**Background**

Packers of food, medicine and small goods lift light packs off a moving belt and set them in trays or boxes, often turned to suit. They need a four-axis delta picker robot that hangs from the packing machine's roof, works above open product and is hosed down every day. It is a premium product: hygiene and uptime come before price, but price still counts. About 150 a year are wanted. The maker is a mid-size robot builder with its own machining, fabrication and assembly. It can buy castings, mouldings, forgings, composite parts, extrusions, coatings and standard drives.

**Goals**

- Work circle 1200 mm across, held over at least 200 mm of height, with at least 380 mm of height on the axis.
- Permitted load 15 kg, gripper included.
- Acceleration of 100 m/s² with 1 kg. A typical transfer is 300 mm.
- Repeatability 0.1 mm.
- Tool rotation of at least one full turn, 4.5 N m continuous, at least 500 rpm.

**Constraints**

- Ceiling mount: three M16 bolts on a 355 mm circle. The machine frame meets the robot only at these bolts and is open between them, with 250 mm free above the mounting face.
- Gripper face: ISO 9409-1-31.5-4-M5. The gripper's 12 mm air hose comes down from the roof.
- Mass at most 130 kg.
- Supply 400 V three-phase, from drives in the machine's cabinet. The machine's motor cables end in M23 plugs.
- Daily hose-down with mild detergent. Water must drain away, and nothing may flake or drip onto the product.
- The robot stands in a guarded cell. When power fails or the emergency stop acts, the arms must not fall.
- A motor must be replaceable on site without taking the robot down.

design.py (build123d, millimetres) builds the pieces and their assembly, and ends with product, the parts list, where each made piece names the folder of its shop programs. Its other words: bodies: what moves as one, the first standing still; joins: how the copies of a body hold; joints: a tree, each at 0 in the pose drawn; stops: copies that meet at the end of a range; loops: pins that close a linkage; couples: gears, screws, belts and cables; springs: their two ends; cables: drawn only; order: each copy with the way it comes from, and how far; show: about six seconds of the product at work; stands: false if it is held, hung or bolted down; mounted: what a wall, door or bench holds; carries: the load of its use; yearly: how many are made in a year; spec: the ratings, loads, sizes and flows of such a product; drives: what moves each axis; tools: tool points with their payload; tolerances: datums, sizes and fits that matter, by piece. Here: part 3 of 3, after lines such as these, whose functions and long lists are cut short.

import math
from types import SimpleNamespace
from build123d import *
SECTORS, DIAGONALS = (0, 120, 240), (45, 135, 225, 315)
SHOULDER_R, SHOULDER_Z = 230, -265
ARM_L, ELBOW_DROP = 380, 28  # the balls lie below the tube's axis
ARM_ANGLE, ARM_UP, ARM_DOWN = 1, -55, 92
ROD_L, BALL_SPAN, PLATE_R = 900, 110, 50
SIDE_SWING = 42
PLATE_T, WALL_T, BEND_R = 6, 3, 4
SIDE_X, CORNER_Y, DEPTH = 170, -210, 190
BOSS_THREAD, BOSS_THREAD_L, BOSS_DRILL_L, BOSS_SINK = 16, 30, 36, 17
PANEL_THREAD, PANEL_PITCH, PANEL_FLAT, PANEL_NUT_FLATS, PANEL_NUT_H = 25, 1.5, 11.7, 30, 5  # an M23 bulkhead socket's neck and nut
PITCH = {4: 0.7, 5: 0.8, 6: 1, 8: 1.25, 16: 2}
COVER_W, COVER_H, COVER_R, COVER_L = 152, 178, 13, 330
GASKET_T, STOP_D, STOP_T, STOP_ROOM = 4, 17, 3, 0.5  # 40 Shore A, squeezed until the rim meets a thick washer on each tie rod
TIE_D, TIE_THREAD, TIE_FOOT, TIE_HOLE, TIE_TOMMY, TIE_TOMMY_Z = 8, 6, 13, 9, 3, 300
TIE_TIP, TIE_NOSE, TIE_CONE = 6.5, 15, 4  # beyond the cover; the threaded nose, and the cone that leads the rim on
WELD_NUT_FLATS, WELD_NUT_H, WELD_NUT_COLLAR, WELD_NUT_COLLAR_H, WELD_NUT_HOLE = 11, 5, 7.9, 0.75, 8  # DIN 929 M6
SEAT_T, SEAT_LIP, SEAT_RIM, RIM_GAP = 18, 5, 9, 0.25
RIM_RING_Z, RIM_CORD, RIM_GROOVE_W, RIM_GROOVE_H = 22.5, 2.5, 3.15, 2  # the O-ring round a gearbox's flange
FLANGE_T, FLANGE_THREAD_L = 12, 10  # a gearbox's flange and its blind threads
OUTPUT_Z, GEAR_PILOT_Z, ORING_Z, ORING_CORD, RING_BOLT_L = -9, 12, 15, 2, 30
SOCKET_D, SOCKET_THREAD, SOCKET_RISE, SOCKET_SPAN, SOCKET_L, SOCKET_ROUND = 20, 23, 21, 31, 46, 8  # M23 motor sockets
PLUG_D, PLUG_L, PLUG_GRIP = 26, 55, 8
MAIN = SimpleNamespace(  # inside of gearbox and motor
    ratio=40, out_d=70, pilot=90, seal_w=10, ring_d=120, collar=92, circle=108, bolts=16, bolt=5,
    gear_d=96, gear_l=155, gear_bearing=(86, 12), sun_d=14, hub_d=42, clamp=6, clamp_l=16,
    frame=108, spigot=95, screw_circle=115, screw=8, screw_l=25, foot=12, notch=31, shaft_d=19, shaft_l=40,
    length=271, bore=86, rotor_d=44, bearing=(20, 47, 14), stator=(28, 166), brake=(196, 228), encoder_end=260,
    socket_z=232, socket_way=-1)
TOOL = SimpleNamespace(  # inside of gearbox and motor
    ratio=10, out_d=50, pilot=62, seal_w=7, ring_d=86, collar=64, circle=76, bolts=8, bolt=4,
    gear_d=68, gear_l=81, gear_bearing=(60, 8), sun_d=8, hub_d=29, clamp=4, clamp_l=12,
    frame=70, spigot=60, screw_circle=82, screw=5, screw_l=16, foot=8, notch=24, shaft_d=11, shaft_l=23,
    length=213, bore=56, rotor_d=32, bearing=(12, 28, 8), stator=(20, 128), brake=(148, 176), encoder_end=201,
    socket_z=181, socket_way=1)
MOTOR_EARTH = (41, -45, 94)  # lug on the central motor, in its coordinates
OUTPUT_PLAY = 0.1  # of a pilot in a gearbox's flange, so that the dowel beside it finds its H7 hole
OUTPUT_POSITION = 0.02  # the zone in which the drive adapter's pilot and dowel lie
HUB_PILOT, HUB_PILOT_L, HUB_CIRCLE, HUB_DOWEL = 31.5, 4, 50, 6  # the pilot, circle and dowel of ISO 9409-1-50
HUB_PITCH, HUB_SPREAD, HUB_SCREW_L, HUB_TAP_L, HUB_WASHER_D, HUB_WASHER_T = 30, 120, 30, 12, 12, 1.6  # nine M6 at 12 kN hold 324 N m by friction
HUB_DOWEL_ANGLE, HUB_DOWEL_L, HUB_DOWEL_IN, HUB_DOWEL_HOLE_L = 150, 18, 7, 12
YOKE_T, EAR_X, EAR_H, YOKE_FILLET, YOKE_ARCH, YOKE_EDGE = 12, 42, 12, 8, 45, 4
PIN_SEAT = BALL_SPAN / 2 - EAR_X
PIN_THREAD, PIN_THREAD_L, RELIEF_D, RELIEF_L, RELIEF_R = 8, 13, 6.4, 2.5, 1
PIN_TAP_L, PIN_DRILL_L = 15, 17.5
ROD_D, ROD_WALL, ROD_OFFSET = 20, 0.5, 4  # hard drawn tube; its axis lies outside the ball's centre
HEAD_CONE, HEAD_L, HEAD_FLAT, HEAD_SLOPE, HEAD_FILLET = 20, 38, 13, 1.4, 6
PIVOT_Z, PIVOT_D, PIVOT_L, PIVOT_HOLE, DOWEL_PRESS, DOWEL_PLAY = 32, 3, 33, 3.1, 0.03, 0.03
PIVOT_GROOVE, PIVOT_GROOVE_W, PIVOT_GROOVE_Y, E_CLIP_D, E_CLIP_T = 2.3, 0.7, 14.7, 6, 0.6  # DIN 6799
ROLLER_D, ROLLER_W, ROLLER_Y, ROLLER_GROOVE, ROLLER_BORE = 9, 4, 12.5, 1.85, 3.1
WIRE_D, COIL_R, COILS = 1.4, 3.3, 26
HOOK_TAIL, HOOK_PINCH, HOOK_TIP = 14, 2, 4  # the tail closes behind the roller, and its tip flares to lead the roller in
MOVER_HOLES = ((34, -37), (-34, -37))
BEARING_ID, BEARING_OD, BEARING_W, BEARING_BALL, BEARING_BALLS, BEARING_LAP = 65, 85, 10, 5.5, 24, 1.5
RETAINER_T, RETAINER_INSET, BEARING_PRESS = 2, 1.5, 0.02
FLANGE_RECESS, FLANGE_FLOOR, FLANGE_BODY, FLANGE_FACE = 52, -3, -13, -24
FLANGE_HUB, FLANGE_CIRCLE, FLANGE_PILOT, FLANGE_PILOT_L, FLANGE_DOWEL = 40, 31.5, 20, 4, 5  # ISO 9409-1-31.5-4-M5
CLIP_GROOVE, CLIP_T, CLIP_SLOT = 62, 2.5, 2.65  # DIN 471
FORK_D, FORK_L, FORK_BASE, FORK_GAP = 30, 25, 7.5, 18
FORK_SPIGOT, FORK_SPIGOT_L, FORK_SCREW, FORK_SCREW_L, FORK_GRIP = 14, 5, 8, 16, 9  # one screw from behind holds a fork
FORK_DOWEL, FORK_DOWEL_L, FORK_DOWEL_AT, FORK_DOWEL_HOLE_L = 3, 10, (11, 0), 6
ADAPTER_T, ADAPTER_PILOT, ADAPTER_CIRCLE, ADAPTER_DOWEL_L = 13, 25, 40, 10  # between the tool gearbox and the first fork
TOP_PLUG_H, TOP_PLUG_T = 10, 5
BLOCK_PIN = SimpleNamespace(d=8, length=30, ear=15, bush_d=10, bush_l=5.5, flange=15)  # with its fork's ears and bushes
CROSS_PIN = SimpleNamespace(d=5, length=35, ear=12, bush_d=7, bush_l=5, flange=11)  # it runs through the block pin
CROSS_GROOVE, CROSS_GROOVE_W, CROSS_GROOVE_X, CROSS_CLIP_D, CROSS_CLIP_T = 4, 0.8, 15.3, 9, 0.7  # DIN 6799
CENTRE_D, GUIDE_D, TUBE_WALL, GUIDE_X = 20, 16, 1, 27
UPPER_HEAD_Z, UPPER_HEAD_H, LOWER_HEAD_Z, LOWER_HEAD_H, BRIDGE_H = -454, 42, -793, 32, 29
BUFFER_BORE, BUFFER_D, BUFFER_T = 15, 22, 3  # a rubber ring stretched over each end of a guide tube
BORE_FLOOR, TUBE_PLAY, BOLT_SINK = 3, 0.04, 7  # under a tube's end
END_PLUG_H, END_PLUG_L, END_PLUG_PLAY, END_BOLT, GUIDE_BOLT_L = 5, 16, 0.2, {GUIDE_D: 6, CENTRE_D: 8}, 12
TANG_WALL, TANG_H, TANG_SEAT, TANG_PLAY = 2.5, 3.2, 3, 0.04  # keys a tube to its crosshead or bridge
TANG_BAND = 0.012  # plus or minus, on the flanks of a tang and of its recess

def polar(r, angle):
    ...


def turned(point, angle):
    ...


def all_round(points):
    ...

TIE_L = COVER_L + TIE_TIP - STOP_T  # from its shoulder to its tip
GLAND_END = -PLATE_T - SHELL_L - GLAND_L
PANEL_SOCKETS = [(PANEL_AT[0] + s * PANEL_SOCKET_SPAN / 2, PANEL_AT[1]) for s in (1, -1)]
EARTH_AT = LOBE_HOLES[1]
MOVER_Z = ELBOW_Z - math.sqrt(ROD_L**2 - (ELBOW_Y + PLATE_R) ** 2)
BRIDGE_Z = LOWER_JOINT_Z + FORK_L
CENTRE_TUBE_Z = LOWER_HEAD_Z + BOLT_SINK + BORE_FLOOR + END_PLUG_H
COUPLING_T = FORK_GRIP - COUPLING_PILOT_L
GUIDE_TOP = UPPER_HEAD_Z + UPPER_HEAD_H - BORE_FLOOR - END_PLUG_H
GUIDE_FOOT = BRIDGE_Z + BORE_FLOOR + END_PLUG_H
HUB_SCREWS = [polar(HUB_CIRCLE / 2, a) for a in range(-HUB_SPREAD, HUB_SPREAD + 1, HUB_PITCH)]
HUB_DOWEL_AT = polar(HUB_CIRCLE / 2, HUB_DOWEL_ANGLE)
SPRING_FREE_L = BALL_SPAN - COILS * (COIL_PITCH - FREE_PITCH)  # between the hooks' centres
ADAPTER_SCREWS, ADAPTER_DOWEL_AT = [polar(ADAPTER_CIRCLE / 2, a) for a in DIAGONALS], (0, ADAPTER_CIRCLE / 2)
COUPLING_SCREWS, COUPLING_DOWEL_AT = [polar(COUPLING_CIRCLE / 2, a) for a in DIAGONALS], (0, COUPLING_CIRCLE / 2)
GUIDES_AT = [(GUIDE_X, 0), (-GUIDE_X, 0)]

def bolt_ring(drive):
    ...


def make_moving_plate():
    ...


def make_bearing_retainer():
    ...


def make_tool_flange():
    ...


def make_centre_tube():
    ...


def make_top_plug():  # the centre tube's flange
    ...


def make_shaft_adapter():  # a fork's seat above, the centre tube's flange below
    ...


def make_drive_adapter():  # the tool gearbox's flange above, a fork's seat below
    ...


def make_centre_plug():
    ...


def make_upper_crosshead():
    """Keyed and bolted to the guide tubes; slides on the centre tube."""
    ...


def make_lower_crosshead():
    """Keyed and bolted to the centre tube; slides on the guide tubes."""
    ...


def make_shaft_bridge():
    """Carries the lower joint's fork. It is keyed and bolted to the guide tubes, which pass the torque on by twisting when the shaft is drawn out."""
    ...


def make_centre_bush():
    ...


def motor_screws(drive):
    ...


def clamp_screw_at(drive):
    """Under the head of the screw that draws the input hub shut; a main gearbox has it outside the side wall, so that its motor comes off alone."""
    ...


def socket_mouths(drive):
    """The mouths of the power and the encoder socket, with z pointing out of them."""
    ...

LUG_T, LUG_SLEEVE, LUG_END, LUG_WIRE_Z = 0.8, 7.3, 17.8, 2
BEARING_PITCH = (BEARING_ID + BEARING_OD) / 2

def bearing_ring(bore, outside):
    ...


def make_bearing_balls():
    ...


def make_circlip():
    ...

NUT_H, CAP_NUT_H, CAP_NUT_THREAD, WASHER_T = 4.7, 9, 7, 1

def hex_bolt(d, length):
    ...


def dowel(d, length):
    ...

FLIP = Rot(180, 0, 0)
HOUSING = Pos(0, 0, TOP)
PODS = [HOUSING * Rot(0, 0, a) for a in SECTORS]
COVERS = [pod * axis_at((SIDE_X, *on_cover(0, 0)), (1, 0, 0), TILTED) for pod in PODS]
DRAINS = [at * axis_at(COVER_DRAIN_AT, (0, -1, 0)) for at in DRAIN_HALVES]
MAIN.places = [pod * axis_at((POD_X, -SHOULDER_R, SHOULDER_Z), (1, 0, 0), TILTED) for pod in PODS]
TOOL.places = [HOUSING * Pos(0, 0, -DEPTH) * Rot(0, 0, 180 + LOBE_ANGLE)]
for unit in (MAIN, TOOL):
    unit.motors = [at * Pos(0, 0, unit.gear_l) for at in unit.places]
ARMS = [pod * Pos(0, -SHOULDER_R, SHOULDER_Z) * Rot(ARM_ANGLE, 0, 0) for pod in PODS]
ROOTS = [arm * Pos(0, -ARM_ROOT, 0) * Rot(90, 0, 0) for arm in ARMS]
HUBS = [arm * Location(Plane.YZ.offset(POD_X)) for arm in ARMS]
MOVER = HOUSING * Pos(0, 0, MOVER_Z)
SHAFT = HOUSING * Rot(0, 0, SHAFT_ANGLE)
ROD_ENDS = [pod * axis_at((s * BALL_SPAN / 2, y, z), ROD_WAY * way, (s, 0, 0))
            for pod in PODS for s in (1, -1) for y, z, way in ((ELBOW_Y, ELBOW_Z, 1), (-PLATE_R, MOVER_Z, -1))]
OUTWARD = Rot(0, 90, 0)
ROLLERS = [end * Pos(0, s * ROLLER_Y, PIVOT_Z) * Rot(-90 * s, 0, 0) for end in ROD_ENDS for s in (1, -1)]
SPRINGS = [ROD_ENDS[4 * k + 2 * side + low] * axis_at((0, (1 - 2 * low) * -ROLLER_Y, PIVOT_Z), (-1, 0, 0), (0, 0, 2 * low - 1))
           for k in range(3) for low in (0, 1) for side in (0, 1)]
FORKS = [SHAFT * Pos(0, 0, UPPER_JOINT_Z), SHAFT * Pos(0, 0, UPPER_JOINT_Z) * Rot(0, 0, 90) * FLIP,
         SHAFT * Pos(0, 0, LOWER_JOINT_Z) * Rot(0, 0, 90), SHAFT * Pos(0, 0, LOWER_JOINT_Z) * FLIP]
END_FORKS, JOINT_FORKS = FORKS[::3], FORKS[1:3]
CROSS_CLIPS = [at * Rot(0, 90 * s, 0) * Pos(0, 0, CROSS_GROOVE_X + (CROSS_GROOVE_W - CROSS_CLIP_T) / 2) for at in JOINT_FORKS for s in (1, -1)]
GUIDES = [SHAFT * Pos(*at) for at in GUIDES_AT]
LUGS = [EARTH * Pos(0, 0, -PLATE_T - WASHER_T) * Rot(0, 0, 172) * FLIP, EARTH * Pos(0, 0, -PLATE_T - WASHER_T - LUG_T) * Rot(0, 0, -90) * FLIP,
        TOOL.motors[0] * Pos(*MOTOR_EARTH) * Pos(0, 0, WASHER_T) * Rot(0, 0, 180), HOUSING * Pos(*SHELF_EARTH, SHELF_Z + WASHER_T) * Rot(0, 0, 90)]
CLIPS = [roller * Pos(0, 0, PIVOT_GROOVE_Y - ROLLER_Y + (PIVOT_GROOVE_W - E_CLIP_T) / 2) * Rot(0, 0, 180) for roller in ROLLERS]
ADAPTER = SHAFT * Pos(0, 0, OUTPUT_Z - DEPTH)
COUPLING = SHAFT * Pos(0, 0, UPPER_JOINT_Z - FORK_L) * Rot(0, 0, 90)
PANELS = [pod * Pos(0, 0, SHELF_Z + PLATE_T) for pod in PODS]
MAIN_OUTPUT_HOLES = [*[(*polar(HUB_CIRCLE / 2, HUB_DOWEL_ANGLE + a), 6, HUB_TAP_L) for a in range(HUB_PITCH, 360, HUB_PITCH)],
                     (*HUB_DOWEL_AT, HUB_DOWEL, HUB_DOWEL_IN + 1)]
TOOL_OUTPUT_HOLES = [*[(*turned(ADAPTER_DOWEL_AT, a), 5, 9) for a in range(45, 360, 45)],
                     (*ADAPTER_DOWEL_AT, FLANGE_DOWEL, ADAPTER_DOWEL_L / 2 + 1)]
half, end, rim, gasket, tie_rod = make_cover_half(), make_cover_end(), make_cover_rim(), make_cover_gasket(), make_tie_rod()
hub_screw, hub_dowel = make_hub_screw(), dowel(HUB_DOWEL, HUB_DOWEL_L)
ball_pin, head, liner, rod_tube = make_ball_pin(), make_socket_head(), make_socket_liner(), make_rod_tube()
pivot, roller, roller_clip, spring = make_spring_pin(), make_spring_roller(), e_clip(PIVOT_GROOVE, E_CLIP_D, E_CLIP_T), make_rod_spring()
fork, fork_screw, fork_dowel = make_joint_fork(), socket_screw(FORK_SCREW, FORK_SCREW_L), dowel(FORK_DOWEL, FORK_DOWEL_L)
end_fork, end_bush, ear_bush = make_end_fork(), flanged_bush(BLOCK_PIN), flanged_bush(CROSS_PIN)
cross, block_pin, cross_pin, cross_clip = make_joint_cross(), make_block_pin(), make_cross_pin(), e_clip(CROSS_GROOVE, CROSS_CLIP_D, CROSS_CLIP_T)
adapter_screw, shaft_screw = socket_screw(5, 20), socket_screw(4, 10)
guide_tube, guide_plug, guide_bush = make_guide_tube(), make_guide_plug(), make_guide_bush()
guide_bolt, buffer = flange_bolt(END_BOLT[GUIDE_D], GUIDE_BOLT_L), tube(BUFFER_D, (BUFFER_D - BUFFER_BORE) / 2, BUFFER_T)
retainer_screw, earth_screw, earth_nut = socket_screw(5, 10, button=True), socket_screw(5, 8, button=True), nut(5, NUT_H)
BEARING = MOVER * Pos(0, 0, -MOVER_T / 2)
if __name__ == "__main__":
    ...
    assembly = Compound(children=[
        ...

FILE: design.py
        *[at * Pos(*HUB_DOWEL_AT, OUTPUT_Z + HUB_DOWEL_IN - HUB_DOWEL_L) * hub_dowel for at in HUBS],  # Hub dowel

        *[at * OUTWARD * ball_pin for at in ROD_ENDS],  # Ball pin
        *[at * Pos(ROD_OFFSET, 0, 0) * head for at in ROD_ENDS],  # Socket head
        *[at * OUTWARD * liner for at in ROD_ENDS],  # Socket liner
        *[at * Pos(ROD_OFFSET, 0, HEAD_L) * rod_tube for at in ROD_ENDS[::2]],  # Rod tube
        *[at * Pos(0, 0, PIVOT_Z) * Rot(-90, 0, 0) * pivot for at in ROD_ENDS],  # Spring pin
        *[at * roller for at in ROLLERS],  # Spring roller
        *[at * roller_clip for at in CLIPS],  # Roller clip
        *[at * spring for at in SPRINGS],  # Rod spring

        MOVER * make_moving_plate(),  # Moving plate-1
        BEARING * bearing_ring(BEARING_PITCH + 0.6 * BEARING_BALL, BEARING_OD),  # Bearing outer ring-1
        BEARING * bearing_ring(BEARING_ID, BEARING_PITCH - 0.6 * BEARING_BALL),  # Bearing inner ring-1
        BEARING * make_bearing_balls(),  # Bearing balls-1
        BEARING * Pos(0, 0, -RETAINER_T) * make_bearing_retainer(),  # Bearing retainer-1

        *[BEARING * Pos(*hole, -RETAINER_T) * FLIP * retainer_screw for hole in all_round(MOVER_HOLES)],  # Retainer screw
        SHAFT * Pos(0, 0, MOVER_Z) * make_tool_flange(),  # Tool flange-1
        BEARING * Pos(0, 0, -CLIP_T) * make_circlip(),  # Circlip-1

        ADAPTER * make_drive_adapter(),  # Drive adapter-1
        ADAPTER * Pos(*ADAPTER_DOWEL_AT, -ADAPTER_DOWEL_L / 2) * dowel(FLANGE_DOWEL, ADAPTER_DOWEL_L),  # Adapter dowel-1
        *[ADAPTER * Pos(*hole, -ADAPTER_T) * FLIP * adapter_screw for hole in ADAPTER_SCREWS],  # Adapter screw
        *[at * end_fork for at in END_FORKS],  # End fork
        *[at * fork for at in JOINT_FORKS],  # Joint fork
        *[at * Pos(*FORK_DOWEL_AT, FORK_L - FORK_DOWEL_L / 2) * fork_dowel for at in FORKS],  # Fork dowel
        *[at * Pos(0, 0, FORK_L + FORK_GRIP) * fork_screw for at in FORKS],  # Fork screw
        *[at * Rot(0, -90 * s, 0) * Pos(0, 0, -FORK_GAP / 2) * end_bush for at in END_FORKS for s in (1, -1)],  # End bush
        *[at * Rot(0, -90 * s, 0) * Pos(0, 0, -FORK_GAP / 2) * ear_bush for at in JOINT_FORKS for s in (1, -1)],  # Ear bush
        *[at * cross for at in END_FORKS],  # Joint cross
        *[at * OUTWARD * block_pin for at in END_FORKS],  # Block pin
        *[at * OUTWARD * cross_pin for at in JOINT_FORKS],  # Cross pin
        *[at * cross_clip for at in CROSS_CLIPS],  # Cross clip
        COUPLING * make_shaft_adapter(),  # Shaft adapter-1
        COUPLING * Pos(*COUPLING_DOWEL_AT, -COUPLING_T - FORK_DOWEL_L / 2) * fork_dowel,  # Shaft dowel-1
        *[COUPLING * Pos(*hole, -COUPLING_T - TOP_PLUG_T) * FLIP * shaft_screw for hole in COUPLING_SCREWS],  # Shaft screw
        COUPLING * Pos(0, 0, -COUPLING_T - TOP_PLUG_H) * make_top_plug(),  # Top plug-1
        SHAFT * Pos(0, 0, CENTRE_TUBE_Z) * make_centre_tube(),  # Centre tube-1
        SHAFT * Pos(0, 0, CENTRE_TUBE_Z) * FLIP * make_centre_plug(),  # Centre plug-1
        SHAFT * Pos(0, 0, LOWER_HEAD_Z + BOLT_SINK) * FLIP * hex_bolt(END_BOLT[CENTRE_D], 16),  # Centre bolt-1
        SHAFT * Pos(0, 0, LOWER_HEAD_Z) * make_lower_crosshead(),  # Lower crosshead-1
        *[at * Pos(0, 0, LOWER_HEAD_Z + LOWER_HEAD_H / 2) * guide_bush for at in GUIDES],  # Guide bush
        SHAFT * Pos(0, 0, UPPER_HEAD_Z) * make_upper_crosshead(),  # Upper crosshead-1
        SHAFT * Pos(0, 0, UPPER_HEAD_Z + UPPER_HEAD_H / 2) * make_centre_bush(),  # Centre bush-1
        *[at * Pos(0, 0, GUIDE_FOOT) * guide_tube for at in GUIDES],  # Guide tube
        *[at * end * guide_plug for at in GUIDES for end in (Pos(0, 0, GUIDE_TOP), Pos(0, 0, GUIDE_FOOT) * FLIP)],  # Guide plug
        *[at * end * guide_bolt for end in (Pos(0, 0, UPPER_HEAD_Z + UPPER_HEAD_H), Pos(0, 0, BRIDGE_Z) * FLIP) for at in GUIDES],  # Guide bolt
        *[at * Pos(0, 0, z) * buffer for z in (UPPER_HEAD_Z - BUFFER_T, BRIDGE_Z + BRIDGE_H) for at in GUIDES],  # Stroke buffer
        SHAFT * Pos(0, 0, BRIDGE_Z) * make_shaft_bridge(),  # Shaft bridge-1
    ])


# ---------------------------------------------------------------- the product
STAINLESS, ACETAL, ALUMINIUM = "stainless steel 304", "acetal (POM)", "aluminium 6061-T6"
TEMPERED = "stainless steel 420"
HOUSING_GREY, POLISHED, GREEN = "#8e9a96 stainless steel", "polished stainless steel", "#2f8a35 plastic"
X, Z, DOWN = (1, 0, 0), (0, 0, 1), (0, 0, -1)


def point(place, local=(0, 0, 0)):
    return [round(v, 4) for v in (place * Pos(*local)).position]


def way(place, local=Z):
    return [round(v, 7) for v in (place * Pos(*local)).position - place.position]


def copies(name, k=0, each=1):
    """The copies of a piece in the k-th group of so many."""
    return [f"{name}-{k * each + n + 1}" for n in range(each)]


def one(name, k=0):
    return copies(name, k)[0]


def bushed_fork(n):
    """The n-th fork from the top, and its two bushes."""
    fork, bush = ("Joint fork", "Ear bush") if n in (1, 2) else ("End fork", "End bush")
    return one(fork, n // 2), *copies(bush, n // 2, 2)


def fork_set(n):
    return [*bushed_fork(n), one("Fork screw", n), one("Fork dowel", n)]


def cross_set(k):
    return [*[one(name, k) for name in ("Joint cross", "Block pin", "Cross pin")], *copies("Cross clip", k, 2)]


def made(name, material=STAINLESS, finish=POLISHED, **more):
    return {name: {"folder": name.lower().replace(" ", "_"), "material": material, "finish": finish, **more}}


def bought(name, what, finish="stainless steel", material="stainless steel", **more):
    return {name: {"bought": what, "finish": finish, "material": material, **more}}


def thread(d, start, end, male=False, pitch=None):
    return {"male": male, "d": d, "pitch": pitch or PITCH[d], "from": list(start), "to": list(end)}


UNIT_MATERIALS = {"motor": "aluminium", "encoder": "aluminium", "encoder board": "FR4"}


def drive_pieces(name, drive, gearbox, servo, output_holes, grams, motor_threads):
    screw = clamp_screw_at(drive).origin
    case_threads = [thread(drive.bolt, (*at, SEAT_T), (*at, SEAT_T + FLANGE_THREAD_L)) for at in bolt_ring(drive)]
    case_threads += [thread(drive.screw, (*at, drive.gear_l), (*at, drive.gear_l - 2.2 * drive.screw)) for at in motor_screws(drive)]
    parts = [
        ("gearbox", gearbox, "steel", case_threads),
        ("output bearing", gearbox, "ground steel", []),
        ("gear output", gearbox, "ground steel", [thread(d, (x, y, OUTPUT_Z), (x, y, OUTPUT_Z + depth)) for x, y, d, depth in output_holes[:-1]]),
        ("gear input", gearbox, "steel", [thread(drive.clamp, (-0.75, screw.Y, screw.Z), (-drive.hub_d / 3, screw.Y, screw.Z))]),
        ("motor", servo, "black paint", motor_threads),
        ("stator", servo, "copper", []),
        ("rotor", servo, "steel", []),
        ("rotor bearing", servo, "ground steel", []),
        ("brake", servo, "blackened steel", []),
        ("encoder", servo, "blue plastic", []),
        ("encoder board", servo, "green plastic", [])]
    pieces = {}
    for (part, what, finish, threads), mass in zip(parts, grams):
        pieces |= bought(f"{name} {part}", what, finish, UNIT_MATERIALS.get(part, "steel"), grams=mass, **({"threads": threads} if threads else {}))
    return (pieces
            | bought(f"{name} clamp screw", f"ISO4762 M{drive.clamp}x{drive.clamp_l}", "blackened steel", "steel")
            | bought(f"{name} motor screw", f"ISO4762 M{drive.screw}x{drive.screw_l}")
            | bought(f"{name} gearbox bolt", f"ISO4017 M{drive.bolt}x{RING_BOLT_L}")  # class A4-80
            | bought(f"{name} rim seal", f"ORING {drive.ring_d}x{RIM_CORD}", "black rubber", "rubber FKM")
            | bought(f"{name} O-ring", f"ORING {drive.pilot - 2 * ORING_CORD}x{ORING_CORD}", "black rubber", "rubber FKM")
            | bought(f"{name} lip seal", f"rotary shaft seal {drive.out_d} x {drive.pilot} x {drive.seal_w}, type A, FKM", "black rubber", "rubber FKM")
            | made(f"{name} seat", finish=HOUSING_GREY) | made(f"{name} seal ring"))


TIE_THREADS = [thread(TIE_THREAD, (0, 0, -TIE_FOOT), (0, 0, -2), True), thread(TIE_THREAD, (0, 0, TIE_L), (0, 0, TIE_L - TIE_NOSE + 2), True)]
BALL_THREAD = [thread(PIN_THREAD, (0, 0, -PIN_SEAT - PIN_THREAD_L), (0, 0, -PIN_SEAT - RELIEF_L), True)]
YOKE_THREADS = [thread(PIN_THREAD, (s * EAR_X, -ELBOW_DROP, 0), (s * (EAR_X - PIN_TAP_L), -ELBOW_DROP, 0)) for s in (1, -1)]
MOVER_THREADS = [thread(PIN_THREAD, turned((s * EAR_X, -PLATE_R, 0), a), turned((s * (EAR_X - PIN_TAP_L), -PLATE_R, 0), a)) for a in SECTORS for s in (1, -1)]
BEARING_NAME = "deep groove ball bearing 61813, 65 x 85 x 10, stainless, open"
SPRING_NAME = f"tension spring {WIRE_D} x {2 * COIL_R + WIRE_D:g}, long hooks, 4.5 N/mm, free length {SPRING_FREE_L:g}, fitted length {BALL_SPAN}, pulls 55 N"
PLUG_THREAD = [thread(SOCKET_THREAD, (0, 0, -PLUG_GRIP), (0, 0, 0), pitch=1)]
PANEL_SOCKET_THREAD = [thread(PANEL_THREAD, (0, 0, PANEL_NUT_H + 2), (0, 0, -PLATE_T / 2), True, PANEL_PITCH)]
LUG_NAME = "crimp ring terminal M5, blue, 1.5-2.5 mm2"

pieces = {}
for name in ("Top plate", "Floor", "Web", "Side wall", "Pod wrap", "Socket shelf", "Mounting boss", "Feed tube",
             "Cover half", "Drain half", "Drain boss", "Cover end", "Cover rim"):
    pieces |= made(name, finish=HOUSING_GREY)
for name in ("Socket plate", "Arm hub", "Arm tube", "Socket head", "Rod tube", "Spring pin", "Bearing retainer", "Drive adapter", "Shaft adapter",
             "Top plug", "Centre tube", "Centre plug", "Guide tube", "Guide plug", "Upper crosshead", "Lower crosshead", "Shaft bridge"):
    pieces |= made(name)
for name in ("Centre bush", "Guide bush"):
    pieces |= made(name, ACETAL, GREEN, flexible=True)
for name in ("Joint cross", "Block pin", "Cross pin"):
    pieces |= made(name, TEMPERED)
for name in ("Joint fork", "End fork"):
    pieces |= made(name, ALUMINIUM, "#2f8a35 anodised aluminium")
for name, pin, grams in (("Ear bush", CROSS_PIN, 0.2), ("End bush", BLOCK_PIN, 0.4)):
    pieces |= bought(name, f"flanged plain bush {pin.d} x {pin.bush_d} x {pin.bush_l}, flange {pin.flange}, bore F10 in an H7 seat, "
                     "self-lubricating PEEK, 150 MPa, 1.3 MPa m/s dry", "dark grey plastic", "PEEK", grams=grams)
for name, poles in (("Power", "8 poles, 630 V 30 A"), ("Encoder", "12 poles, 160 V 7 A")):
    pieces |= bought(f"{name} plug", f"M23 cable plug, keyed, IP67, {poles}", "nickel", "brass", grams=110, threads=PLUG_THREAD)
    pieces |= bought(f"{name} socket", f"M23 bulkhead socket with sealed backshell and strain-relief cable gland, keyed, quarter-turn lock, IP67 on both sides, "
                     f"M{PANEL_THREAD} x {PANEL_PITCH} neck, {poles}", "nickel", "brass", grams=130, threads=PANEL_SOCKET_THREAD)
# The screws, bolts, tie rods and ball pins are set with medium thread locker.
pieces |= (
    made("Tie rod", threads=TIE_THREADS) | made("Cover gasket", "rubber EPDM", "dark grey rubber")
    | made("Elbow yoke", threads=YOKE_THREADS) | made("Ball pin", TEMPERED, threads=BALL_THREAD)
    | made("Socket liner", ACETAL, GREEN) | bought("Root seam", "TIG filler rod ER308L, 1.6", POLISHED, STAINLESS, grams=19)
    | made("Spring roller", ACETAL, "light grey plastic") | bought("Roller clip", f"DIN6799 {PIVOT_GROOVE}", flexible=True)
    | bought("Rod spring", SPRING_NAME, material="stainless spring steel 301", grams=8, flexible=True)
    | made("Moving plate", ALUMINIUM, "anodised aluminium", threads=MOVER_THREADS) | made("Tool flange", ALUMINIUM, "anodised aluminium")
    | drive_pieces("Main", MAIN, "planetary gearbox 40:1, two stages, flange output, 200 N m rated, 300 N m peak, 525 N m in an emergency stop",
                   "servo motor 100 mm flange, 400 V 2.4 kW, 8 N m at 10 A, 28 N m peak, 48 V per 1000 rpm, 6000 rpm, "
                   "24 V brake, multi-turn encoder, PTC thermal protector",
                   MAIN_OUTPUT_HOLES, (3700, 230, 2000, 380, 2300, 3300, 1900, 110, 750, 215, 15),
                   [thread(SOCKET_THREAD, m.origin, m.origin - m.z_dir * 12, True, 1) for m in socket_mouths(MAIN)])
    | drive_pieces("Tool", TOOL, "planetary gearbox 10:1, flange output, 20 N m rated, 80 N m in an emergency stop",
                   "servo motor 70 mm flange, 400 V 0.7 kW, 2.2 N m at 3 A, 7.6 N m peak, 6000 rpm, 24 V brake, multi-turn encoder, PTC thermal protector",
                   TOOL_OUTPUT_HOLES, (850, 60, 650, 110, 850, 1150, 600, 22, 330, 122, 8), [thread(5, MOTOR_EARTH, (*MOTOR_EARTH[:2], MOTOR_EARTH[2] - 8))])
    | bought("Weld nut", "weld nut DIN 929 M6, A2", threads=[thread(TIE_THREAD, (0, 0, -WELD_NUT_COLLAR_H), (0, 0, WELD_NUT_H))])
    | bought("Cap nut", "cap nut DIN 917 M6, A2", threads=[thread(TIE_THREAD, (0, 0, 0), (0, 0, CAP_NUT_THREAD))])
    | bought("Bonded seal", "bonded seal M6, 6.7 x 11 x 1, stainless, FKM")
    | bought("Stop washer", f"thick washer DIN 7349 6.4 x {STOP_D} x {STOP_T}, A2", grams=4.6) | bought("Socket plate screw", "ISO4762 M5x12")
    | bought("Socket nut", f"lock nut M{PANEL_THREAD} x {PANEL_PITCH}, {PANEL_NUT_FLATS} across flats", "nickel", "brass", grams=12,
             threads=[thread(PANEL_THREAD, (0, 0, 0), (0, 0, PANEL_NUT_H), pitch=PANEL_PITCH)])
    | bought("Earth lug", LUG_NAME, "tin", "copper, tinned", grams=0.76) | bought("Lug sleeve", LUG_NAME, "blue plastic", "pvc", grams=0.09)
    | bought("Earth washer", "toothed lock washer DIN 6798 A M5, A2", grams=0.3) | bought("Earth stud", "ISO4017 M5x25")
    | bought("Earth nut", "ISO4032 M5") | bought("Earth screw", "ISO7380 M5x8")
    | bought("Hub screw", f"socket screw M6 x {HUB_SCREW_L} with plain washer, bare high-strength stainless, proof stress 900 MPa", grams=9.3,
             threads=[thread(6, (0, 0, HUB_WASHER_T - HUB_SCREW_L), (0, 0, -4), True)])
    | bought("Hub dowel", f"hardened dowel pin ISO 8734 {HUB_DOWEL} x {HUB_DOWEL_L}, stainless", grams=4)
    | bought("Fork dowel", f"ISO2338 {FORK_DOWEL}x{FORK_DOWEL_L}") | bought("Shaft dowel", f"ISO2338 {FORK_DOWEL}x{FORK_DOWEL_L}")
    | bought("Cross clip", f"DIN6799 {CROSS_GROOVE}", flexible=True)
    | bought("Stroke buffer", f"rubber washer {BUFFER_BORE} x {BUFFER_D} x {BUFFER_T}, EPDM 70 Shore A, food grade", "#b4b8bc rubber", "rubber EPDM", grams=0.7)
    | bought("Adapter dowel", f"ISO2338 {FLANGE_DOWEL}x{ADAPTER_DOWEL_L}") | bought("Adapter screw", "ISO4762 M5x20") | bought("Shaft screw", "ISO4762 M4x10")
    | bought("Fork screw", f"ISO4762 M{FORK_SCREW}x{FORK_SCREW_L}") | bought("Retainer screw", "ISO7380 M5x10")
    | bought("Centre bolt", f"ISO4017 M{END_BOLT[CENTRE_D]}x16")
    | bought("Guide bolt", f"hexagon flange bolt DIN 6921 M{END_BOLT[GUIDE_D]} x {GUIDE_BOLT_L}, A2", grams=7,
             threads=[thread(END_BOLT[GUIDE_D], (0, 0, -GUIDE_BOLT_L), (0, 0, -1), True)])
    | bought("Bearing outer ring", BEARING_NAME, grams=58) | bought("Bearing inner ring", BEARING_NAME, grams=48)
    | bought("Bearing balls", BEARING_NAME, "chrome", grams=19)
    | bought("Circlip", "shaft circlip DIN 471 65 x 2.5, stainless", grams=18, flexible=True))

# Rods are numbered 1 to 6, two for each arm; ball joints 1 to 12, elbow and plate in turn.
RODS = [f"rod {k + 1}{side}" for k in range(3) for side in "ab"]
bodies = {"frame": ["Top plate-1"]}
for k in range(3):
    bodies[f"arm {k + 1}"] = [*[one(n, k) for n in ("Arm hub", "Arm tube", "Root seam", "Elbow yoke", "Main gear output", "Hub dowel")],
                              *copies("Hub screw", k, len(HUB_SCREWS)), *copies("Ball pin", k, 4)[::2]]
    bodies[f"rotor {k + 1}"] = [one(n, k) for n in ("Main rotor", "Main gear input", "Main clamp screw")]
for n, rod in enumerate(RODS):
    bodies[rod] = [one("Rod tube", n), *[c for name in ("Socket head", "Socket liner", "Spring pin") for c in copies(name, n, 2)],
                   *copies("Spring roller", n, 4), *copies("Roller clip", n, 4), *copies("Rod spring", n // 2, 4)[n % 2::2]]
bodies |= {
    "plate": ["Moving plate-1", "Bearing outer ring-1", "Bearing balls-1", "Bearing retainer-1",
              *copies("Retainer screw", 0, 6), *copies("Ball pin", 0, 12)[1::2]],
    "rotor 4": ["Tool rotor-1", "Tool gear input-1", "Tool clamp screw-1"],
    "drive fork": ["Tool gear output-1", "Drive adapter-1", "Adapter dowel-1", *copies("Adapter screw", 0, 4), *fork_set(0)],
    "upper cross": cross_set(0),
    "upper shaft": ["Centre tube-1", "Top plug-1", "Centre plug-1", "Centre bolt-1", "Lower crosshead-1", *fork_set(1), *copies("Guide bush", 0, 2),
                    "Shaft adapter-1", "Shaft dowel-1", *copies("Shaft screw", 0, 4)],
    "lower shaft": ["Shaft bridge-1", "Upper crosshead-1", "Centre bush-1", *fork_set(2), *copies("Guide tube", 0, 2),
                    *[c for n in ("Guide plug", "Guide bolt", "Stroke buffer") for c in copies(n, 0, 4)]],
    "lower cross": cross_set(1),
    "tool": ["Tool flange-1", "Bearing inner ring-1", "Circlip-1", *fork_set(3)]}

# All welds are TIG seams.
joins = [["Tool seat-1", "Floor-1", "weld"], ["Feed tube-1", "Floor-1", "weld"],
         ["Tool rotor-1", "Tool gear input-1", "clamp"], ["Tool lip seal-1", "Tool seat-1", "press"],
         ["Top plug-1", "Centre tube-1", "weld"], ["Centre plug-1", "Centre tube-1", "weld"], ["Adapter dowel-1", "Drive adapter-1", "press"],
         ["Bearing inner ring-1", "Tool flange-1", "press"], ["Bearing outer ring-1", "Moving plate-1", "press"],
         ["Centre bush-1", "Upper crosshead-1", "snap"], ["Shaft dowel-1", "Top plug-1", "press"]]
for k in range(3):
    seams = [("Main seat", "Web"), ("Pod wrap", "Web"), ("Socket shelf", "Web"), ("Side wall", "Pod wrap"), ("Side wall", "Socket shelf"),
             ("Elbow yoke", "Arm tube"), ("Arm tube", "Arm hub"), ("Root seam", "Arm hub"), ("Root seam", "Arm tube"), ("Drain boss", "Drain half"),
             ("Cover half", "Drain half"), *[(half, plate) for half in ("Cover half", "Drain half") for plate in ("Cover rim", "Cover end")]]
    joins += [[one(a, k), one(b, k), "weld"] for a, b in seams]
    joins += [[one(a, k), plate, "weld"] for a in ("Web", "Side wall", "Pod wrap") for plate in ("Floor-1", "Top plate-1")]
    joins += [[one("Mounting boss", k), "Top plate-1", "weld"], [one("Side wall", k), one("Web", (k + 1) % 3), "weld"]]
    joins += [[c, one("Side wall", k), "weld"] for c in copies("Weld nut", k, 4)]
    joins += [[one("Main rotor", k), one("Main gear input", k), "clamp"], [one("Main lip seal", k), one("Main seat", k), "press"],
              [one("Hub dowel", k), one("Arm hub", k), "press"]]
for n in range(12):
    joins += [[one("Socket head", n), one("Rod tube", n // 2), "weld"], [one("Socket liner", n), one("Socket head", n), "press"],
              [one("Spring pin", n), one("Socket head", n), "weld"]]
for n in range(2):
    joins += [[c, one("Guide tube", n), "weld"] for c in copies("Guide plug", n, 2)] + [[one("Guide bush", n), "Lower crosshead-1", "snap"]]
    joins += [[one(name, n), one("Joint cross", n), "press"] for name in ("Block pin", "Cross pin")]
for n in range(4):
    eyes, *bushes = bushed_fork(n)
    joins += [[c, eyes, "press"] for c in (one("Fork dowel", n), *bushes)] + [[one("Stroke buffer", n), one("Guide tube", n % 2), "press"]]


def hinge(name, on, moves, place, axis=Z, **more):
    return {"name": name, "type": "hinge", "on": on, "moves": moves, "at": point(place), "axis": way(place, axis), **more}


def ball(name, on, moves, end, pod):
    return {"name": name, "type": "ball", "on": on, "moves": moves, "at": point(end), "axis": way(pod, X),
            "range": {"tilt": [-SIDE_SWING, SIDE_SWING], "lean": [-SIDE_SWING, SIDE_SWING], "turn": [-90, 90]}}


SHAFT_IN, SHAFT_OUT = BRIDGE_Z + BRIDGE_H + BUFFER_T - LOWER_HEAD_Z, UPPER_HEAD_Z - BUFFER_T - LOWER_HEAD_Z - LOWER_HEAD_H
JOINT_SWING = [-45, 45]
# The controller keeps the tool inside its envelope, 1200 across for the upper 225 and 425 high on the axis, and brakes ahead of its edge.
# The envelope puts the plate 878 to 1303 under the top face, which leaves the telescope 6 and 5.6 mm to its buffers.
# The buffers take 1 J; a set-up jog at 250 mm/s brings 0.4 J. The drives then stall with 5.3 kN at the short end or 3.5 kN at the long end,
# which is 625 MPa in a hardened cross pin, 146 MPa in its seats and 106 MPa on its bushes. A runaway at full speed is left to the controller's safe stop.
joints = [hinge(f"shoulder {k + 1}", "frame", f"arm {k + 1}", HUBS[k], range=[ARM_UP - ARM_ANGLE, ARM_DOWN - ARM_ANGLE]) for k in range(3)]
joints += [hinge(f"motor {k + 1}", "frame", f"rotor {k + 1}", MAIN.motors[k]) for k in range(3)]
joints += [ball(f"elbow {rod[-2:]}", f"arm {n // 2 + 1}", rod, ROD_ENDS[2 * n], PODS[n // 2]) for n, rod in enumerate(RODS)]
joints += [
    ball("wrist", RODS[0], "plate", ROD_ENDS[1], PODS[0]),
    hinge("rotation", "frame", "drive fork", HOUSING * Pos(0, 0, -DEPTH)),
    hinge("motor 4", "frame", "rotor 4", TOOL.motors[0]),
    hinge("upper joint a", "drive fork", "upper cross", FORKS[0], X, range=JOINT_SWING),
    hinge("upper joint b", "upper cross", "upper shaft", FORKS[1], X, range=JOINT_SWING),
    {"name": "telescope", "type": "slide", "on": "upper shaft", "moves": "lower shaft",
     "at": point(SHAFT, (0, 0, UPPER_HEAD_Z)), "axis": DOWN, "range": [SHAFT_IN, SHAFT_OUT]},
    hinge("lower joint a", "lower shaft", "lower cross", FORKS[2], X, range=JOINT_SWING),
    hinge("tool bearing", "plate", "tool", MOVER)]
loops = [{"type": "ball", "between": [rod, "plate"], "at": point(ROD_ENDS[2 * n + 1]), "axis": way(PODS[n // 2], X)} for n, rod in enumerate(RODS) if n]
loops += [{"between": ["lower cross", "tool"], "at": point(FORKS[3], (s * (FORK_GAP + FORK_D) / 4, 0, 0)), "axis": way(FORKS[3], X)} for s in (1, -1)]
couples = [{"follows": f"motor {k + 1}", "drive": f"shoulder {k + 1}", "ratio": MAIN.ratio,
            "between": [one("Main gear input", k), one("Main gear output", k)], "unit": True} for k in range(3)]
couples += [{"follows": "motor 4", "drive": "rotation", "ratio": TOOL.ratio, "between": ["Tool gear input-1", "Tool gear output-1"], "unit": True}]
# Worst case at a shoulder's gearbox: 155 N m with 15 kg at 10 m/s2, and 254 N m with 1 kg at 100 m/s2; the controller keeps it under 300.
# The motor also speeds up its own rotor, 0.72 kg m2 at the shoulder, and then gives 12.5 N m; its limit of 16 A, 12.8 N m, is 512 N m in a jam.
# At 900 degrees/s it turns 6000 rpm and needs 290 V, or 330 V with 16 A, of the drive's 400.
# The rotation's drive is capped at 1.3 A, which is 9 N m when the gripper snags; forks, pins and screws also bear the 22 N m of its brake.
# Zero: a pin through each hub's nose into its seat, and a square on a pin in the tool flange's dowel hole, laid against the moving plate.
drives = [{"joint": f"shoulder {k + 1}", "by": [one("Main motor", k), one("Main rotor", k)], "rated": 200, "peak": 300, "speed": 900, "brake": True}
          for k in range(3)]
drives += [{"joint": "rotation", "by": ["Tool motor-1", "Tool rotor-1"], "rated": 4.5, "peak": 9, "speed": 3600, "brake": True}]
springs = [{"copy": one("Rod spring", n), "from": [RODS[n // 4 * 2 + n % 2], point(at)], "to": [RODS[n // 4 * 2 + 1 - n % 2], point(at, (0, 0, BALL_SPAN))]}
           for n, at in enumerate(SPRINGS)]


def cable(d, finish, *stations):
    return {"d": d, "finish": finish, "through": [["frame", point(place, at), way(place, heading)] for place, at, heading in stations]}


# Drives, their fuses and the controller stand in a cabinet, and the robot in a guarded cell; the robot's wiring ends at its M23 sockets.
# 400 V three-phase from four servo drives: 10 A rated and 16 A peak to each main motor, 0.65 A and 1.3 A to the tool motor, on 4 x 1.5 mm2.
# 24 V from each drive's brake output: 0.75 A to a main brake, 0.5 A to the tool brake, on a pair in the power cable.
# 10 V, 0.1 A from each drive's encoder input: sine, cosine, data and winding temperature on the encoder cable.
# Each main motor has a power lead (orange) and an encoder lead (green) from the panel sockets in its pod; the tool motor is plugged at its own two sockets.
# Emergency stop and guard doors act in the cabinet on two channels, category 1: the drives stop within their limits, then torque and brake supply are cut.
# The machine's earth lead is clamped between the stud's two nuts; green-yellow 2.5 mm2 leads go on to the tool motor and a socket shelf.
# Each motor is also earthed through its power cable.
cables = []
for k in range(3):  # a lead leaves its gland downward, and one quarter turn takes it along the motor to its plug
    for at, mouth, d, colour in zip(PANEL_SOCKETS, socket_mouths(MAIN), (11, 8), ("orange plastic", "green plastic")):
        lead = MAIN.motors[k] * Location(mouth)
        gland = (lead.inverse() * PANELS[k] * Pos(*at, GLAND_END)).position
        cables.append(cable(d, colour, (PANELS[k], (*at, GLAND_END), DOWN), (lead, (0, 0, gland.Z - math.hypot(gland.X, gland.Y)), DOWN),
                            (lead, (0, 0, PLUG_L - PLUG_GRIP), DOWN)))
WIRE_END, BACK = (LUG_END - 6, 0, LUG_WIRE_Z), (-1, 0, 0)
cables += [cable(3.6, "#b5d334 plastic", (LUGS[0], WIRE_END, X), (LUGS[0], (LUG_END + 14, 0, LUG_WIRE_Z), X),
                 (LUGS[2], (LUG_END + 30, 0, LUG_WIRE_Z), BACK), (LUGS[2], WIRE_END, BACK)),
           cable(3.6, "#b5d334 plastic", (LUGS[1], WIRE_END, X), (LUGS[1], (LUG_END + 4, 0, LUG_WIRE_Z), X), (HOUSING, (64, -12, -60), DOWN),
                 (HOUSING, (62, -70, -150), (0, -1, 0)), (LUGS[3], (LUG_END + 20, 0, LUG_WIRE_Z), BACK), (LUGS[3], WIRE_END, BACK))]


def put(what, place=HOUSING, side=Z, travel=40):
    return {"put": [what] if isinstance(what, str) else what, "from": way(place, side), "travel": travel}


def put_along(what, place, *moves):
    """For a piece that comes round a corner; the moves run from its place outward."""
    return {"put": [what] if isinstance(what, str) else what, "path": [way(place, move) for move in moves]}


def group(name, first, *steps):
    return {"group": name, "steps": [{"put": [first] if isinstance(first, str) else first}, *steps]}


def drive_steps(name, drive, k):
    """Motor and gearbox are joined on the bench, go in from behind, and are sealed and bolted from outside."""
    at = drive.places[k]
    gearbox = [one(f"{name} {n}", k) for n in ("gearbox", "gear output", "gear input")] + copies(f"{name} output bearing", k, 2)
    servo = [one(f"{name} {n}", k) for n in ("motor", "stator", "rotor", "brake", "encoder", "encoder board")] + copies(f"{name} rotor bearing", k, 2)
    return [
        group(f"{name} drive {k + 1}", gearbox, put(servo, at, Z, 50), put(copies(f"{name} motor screw", k, 4), at, Z, drive.length),
              put(one(f"{name} clamp screw", k), at, X, drive.frame), put(one(f"{name} O-ring", k), at, DOWN, 30)),
        put(one(f"{name} rim seal", k), at, Z, 20), put(f"@{name} drive {k + 1}", at, Z, 220),
        put(one(f"{name} lip seal", k), at, DOWN, 25), put(one(f"{name} seal ring", k), at, DOWN, 15),
        put(copies(f"{name} gearbox bolt", k, drive.bolts), at, DOWN)]


def lug_unit(n):
    return [one("Earth lug", n), one("Lug sleeve", n)]


def fork_steps(n):
    fork, *bushes = bushed_fork(n)
    return group(f"fork {n + 1}", fork, put(one("Fork dowel", n), FORKS[n]),
                 *[put_along(c, FORKS[n], (-s * FORK_GAP / 3, 0, 0), (0, 0, -FORK_L)) for c, s in zip(bushes, (1, -1))])


def joint_steps(name, k, first, second):
    """A universal joint is pressed together on the bench, on a post under its cross; the first fork takes the block pin."""
    return [fork_steps(first), fork_steps(second),
            group(name, one("Joint cross", k), put(f"@fork {first + 1}", FORKS[first]), put(one("Block pin", k), FORKS[first], X),
                  put(f"@fork {second + 1}", FORKS[second]), put(one("Cross pin", k), FORKS[second], X),
                  *[put(one("Cross clip", n), CROSS_CLIPS[n], BACK, 10) for n in (2 * k, 2 * k + 1)])]


order = [{"put": ["Floor-1"]}, put("Tool seat-1"), put("Feed tube-1", side=DOWN)]
for k, pod in enumerate(PODS):
    order += [group(f"web {k + 1}", one("Web", k), put(one("Main seat", k), pod, X)), put(f"@web {k + 1}", pod, (0, -1, 0), 300),
              put(one("Pod wrap", k), pod, X, 150), put(one("Socket shelf", k), pod, Z, 120)]
for k, pod in enumerate(PODS):
    order += [group(f"wall {k + 1}", one("Side wall", k), put(copies("Weld nut", k, 4), pod, BACK)), put(f"@wall {k + 1}", pod, X, 60)]
order += [put("Top plate-1"), put(copies("Mounting boss", 0, 3), travel=60),
          group("earth stud", "Earth stud-1", put(lug_unit(1)), put(lug_unit(0)), put("Earth washer-2")),
          put_along("@earth stud", HOUSING, (0, 0, -30), (-EARTH_AT[0], -EARTH_AT[1], 0), (0, 0, 70)),
          put("Earth washer-1"), put("Earth nut-1"), put("Earth nut-2"), put("Earth washer-4", travel=110),
          put_along(lug_unit(3), HOUSING, (0, 0, 20), (0, -20, 0), (0, 0, 90)), put("Earth screw-2", travel=110)]
order += drive_steps("Tool", TOOL, 0) + [put("Earth washer-3"), put(lug_unit(2)), put("Earth screw-1")]

for k, at in enumerate(COVERS):
    order += drive_steps("Main", MAIN, k)
    order += [group(f"sockets {k + 1}", one("Socket plate", k), put([one("Power socket", k), one("Encoder socket", k)], side=DOWN), put(copies("Socket nut", k, 2))),
              put(f"@sockets {k + 1}", travel=160), put(copies("Socket plate screw", k, 2), travel=120),
              *[put_along(one(name, k), at, (0, 0, -20), (0, 60, 0)) for name in ("Power plug", "Encoder plug")]]
    order += [put(copies("Stop washer", k, 4), at), put(copies("Tie rod", k, 4), at), put(one("Cover gasket", k), at, Z, COVER_L + 20),
              group(f"heel {k + 1}", one("Drain half", k), put(one("Drain boss", k), DRAINS[k], DOWN)),
              group(f"cover {k + 1}", one("Cover rim", k), put(one("Cover half", k), at), put(f"@heel {k + 1}", at), put(one("Cover end", k), at)),
              put(f"@cover {k + 1}", at, Z, COVER_L + 20), put(copies("Bonded seal", k, 4), at), put(copies("Cap nut", k, 4), at)]
for k, arm in enumerate(ARMS):
    balls = copies("Ball pin", k, 4)[::2]
    order += [group(f"arm {k + 1}", one("Arm hub", k), *[put(one(name, k), ROOTS[k]) for name in ("Root seam", "Arm tube", "Elbow yoke")],
                    put(one("Hub dowel", k), arm, X), put(balls[0], arm, X), put(balls[1], arm, BACK)),
              put(f"@arm {k + 1}", arm, BACK), put(copies("Hub screw", k, len(HUB_SCREWS)), arm, BACK, 60)]
order += [
    *joint_steps("upper joint", 0, 0, 1), *joint_steps("lower joint", 1, 3, 2),
    group("drive joint", "Drive adapter-1", put("Adapter dowel-1"), put("@upper joint", side=DOWN), put("Fork screw-1")),
    *[group(f"guide {n + 1}", one("Guide tube", n), put(one("Guide plug", 2 * n)), put(one("Guide plug", 2 * n + 1), side=DOWN)) for n in range(2)],
    group("centre", "Centre tube-1", put("Top plug-1"), put("Centre plug-1", side=DOWN)),
    group("bridge", "Shaft bridge-1", put("@lower joint", side=DOWN), put("Fork screw-3")),
    group("slider", "Lower crosshead-1", put(copies("Guide bush", 0, 2), side=DOWN, travel=60)),
    # Each guide tube is turned until its tang drops in; the bridge's bolts are tightened with the slider run down to it.
    group("telescope", "Upper crosshead-1", put("Centre bush-1", side=DOWN, travel=60),
          *[put(f"@guide {n + 1}", side=DOWN, travel=60) for n in range(2)], put(copies("Guide bolt", 0, 2)),
          put(copies("Stroke buffer", 0, 2), side=DOWN, travel=520), put("@slider", side=DOWN, travel=220), put("@centre", travel=400),
          put("Centre bolt-1", side=DOWN), put(copies("Stroke buffer", 1, 2), side=DOWN), put("@bridge", side=DOWN),
          put(copies("Guide bolt", 1, 2), side=DOWN), put("Shaft dowel-1")),
    group("plate", "Moving plate-1", put(["Bearing outer ring-1", "Bearing inner ring-1", "Bearing balls-1"], side=DOWN), put("Bearing retainer-1", side=DOWN),
          put(copies("Retainer screw", 0, 6), side=DOWN), put("Tool flange-1"), put("Circlip-1", side=DOWN),
          *[put(one("Ball pin", n), ROD_ENDS[n], X, 12) for n in range(1, 12, 2)]),
    *[put(what, side=DOWN, travel=110) for what in ("@drive joint", copies("Adapter screw", 0, 4), "Shaft adapter-1", "Fork screw-2", "@telescope")],
    *[put_along(one("Shaft screw", n), COUPLING, (0, 0, -110), (*polar(SIDE_X, angle), 0)) for n, angle in enumerate(DIAGONALS)],
    put("@plate", side=DOWN), put("Fork screw-4", side=DOWN)]
for n, rod in enumerate(RODS):
    ends = (2 * n, 2 * n + 1)
    order += [group(f"head {e + 1}", one("Socket head", e), put(one("Spring pin", e), ROD_ENDS[e], (0, 1, 0))) for e in ends]
    order += [group(rod, one("Rod tube", n), *[put(f"@head {e + 1}", ROD_ENDS[e], DOWN) for e in ends],
                    *[put(one("Socket liner", e), ROD_ENDS[e], BACK) for e in ends]),
              put(f"@{rod}", ROD_ENDS[2 * n], X, 10)]
# The rollers snap into the hooks of a slack spring; it is drawn out to its fitted length and no further, and goes onto the pins with them.
for n, at in enumerate(SPRINGS):
    rollers = [r for z in (0, BALL_SPAN) for r, roller_at in enumerate(ROLLERS) if math.dist(point(roller_at), point(at, (0, 0, z))) < WIRE_D]
    order += [group(f"spring {n + 1}", one("Rod spring", n),
                    *[put_along(one("Spring roller", r), at, (0, 0, s * (HOOK_TAIL + 2 * HOOK_TIP)), (-s * 2 * ROLLER_D, 0, 0)) for r, s in zip(rollers, (1, -1))]),
              put(f"@spring {n + 1}", at, (0, 1, 0), 10), *[put(one("Roller clip", r), CLIPS[r], BACK, 8) for r in rollers]]


def keyed(tube_d, z, centres, play=0):
    """The flanks of tangs, or of their recesses, at height z."""
    flank = (END_BOLT[tube_d] - play) / 2 + TANG_WALL
    return {"features": [{"at": [x, y + s * flank, z], "place": TANG_BAND} for x, y in centres for s in (1, -1)]}


tolerances = {"Guide plug": keyed(GUIDE_D, END_PLUG_H - TANG_H / 2, [(0, 0)], TANG_PLAY),
              "Centre plug": keyed(CENTRE_D, END_PLUG_H - TANG_H / 2, [(0, 0)], TANG_PLAY),
              "Upper crosshead": keyed(GUIDE_D, UPPER_HEAD_H - BORE_FLOOR - TANG_SEAT / 2, GUIDES_AT),
              "Lower crosshead": keyed(CENTRE_D, BOLT_SINK + BORE_FLOOR + TANG_SEAT / 2, [(0, 0)]),
              "Shaft bridge": keyed(GUIDE_D, BORE_FLOOR + TANG_SEAT / 2, GUIDES_AT),
              "Drive adapter": {"features": [{"at": [(ADAPTER_PILOT - OUTPUT_PLAY) / 2, 0, FLANGE_PILOT_L / 2], "position": OUTPUT_POSITION},
                                             {"at": [*ADAPTER_DOWEL_AT, -ADAPTER_DOWEL_L / 4], "position": OUTPUT_POSITION}]}}


def pose(x, y, z, turn, seconds):
    crank, lag = math.hypot(ARM_L, ELBOW_DROP), math.atan2(ELBOW_DROP, ARM_L)
    move = {"rotation": turn}
    for k, angle in enumerate(SECTORS):
        across, along = turned((x, y), -angle)
        out, down = PLATE_R - along - SHOULDER_R, SHOULDER_Z - MOVER_Z - z
        reach = math.hypot(out, down)
        fold = math.acos((crank**2 + reach**2 + across**2 - ROD_L**2) / (2 * crank * reach))
        move[f"shoulder {k + 1}"] = round(math.degrees(math.atan2(down, out) - fold - lag) - ARM_ANGLE, 1)
    return {"move": move, "seconds": seconds}


show = [pose(-450, -150, 40, 0, 0.6), pose(-450, -150, -90, 0, 0.35), pose(-450, -150, 40, 0, 0.35),
        pose(0, 0, 90, 90, 0.4), pose(450, 100, 40, 180, 0.4), pose(450, 100, -90, 180, 0.35),
        pose(450, 100, 40, 180, 0.35), pose(0, -520, 60, 270, 0.6), pose(0, -520, -50, 270, 0.35), pose(0, -520, 60, 270, 0.35),
        pose(0, 200, 0, 360, 0.6), pose(0, 200, -240, 360, 0.5), pose(0, 0, 0, 360, 0.7)]

product = {
    "name": "Four-axis stainless delta picker robot, flat housing",
    "yearly": 150,
    "pieces": pieces,
    "bodies": bodies,
    "joins": joins,
    "joints": joints,
    "loops": loops,
    "couples": couples,
    "stops": [{"joint": "telescope", "at": SHAFT_IN, "between": ["Lower crosshead-1", "Stroke buffer-3"]},
              {"joint": "telescope", "at": SHAFT_OUT, "between": ["Lower crosshead-1", "Stroke buffer-1"]}],
    "springs": springs,
    "drives": drives,
    "tools": [{"on": "Tool flange-1", "at": point(MOVER, (0, 0, FLANGE_FACE)), "payload_kg": 15}],
    "cables": cables,
    "order": order,
    "tolerances": tolerances,
    "show": show,
    "carries": [{"on": ["Tool flange-1"], "newtons": 150}],
    "stands": False,
    "mounted": copies("Mounting boss", 0, 3),
    "spec": {"grams": 110000, "volts": 400, "mates": [["Tool flange-1", f"PCD {FLANGE_CIRCLE}"], ["Mounting boss-1", f"M{BOSS_THREAD}"]],
             "loads": [{"joint": "shoulder 1", "newton_metres": 200}, {"joint": "rotation", "newton_metres": 4.5}]},
}
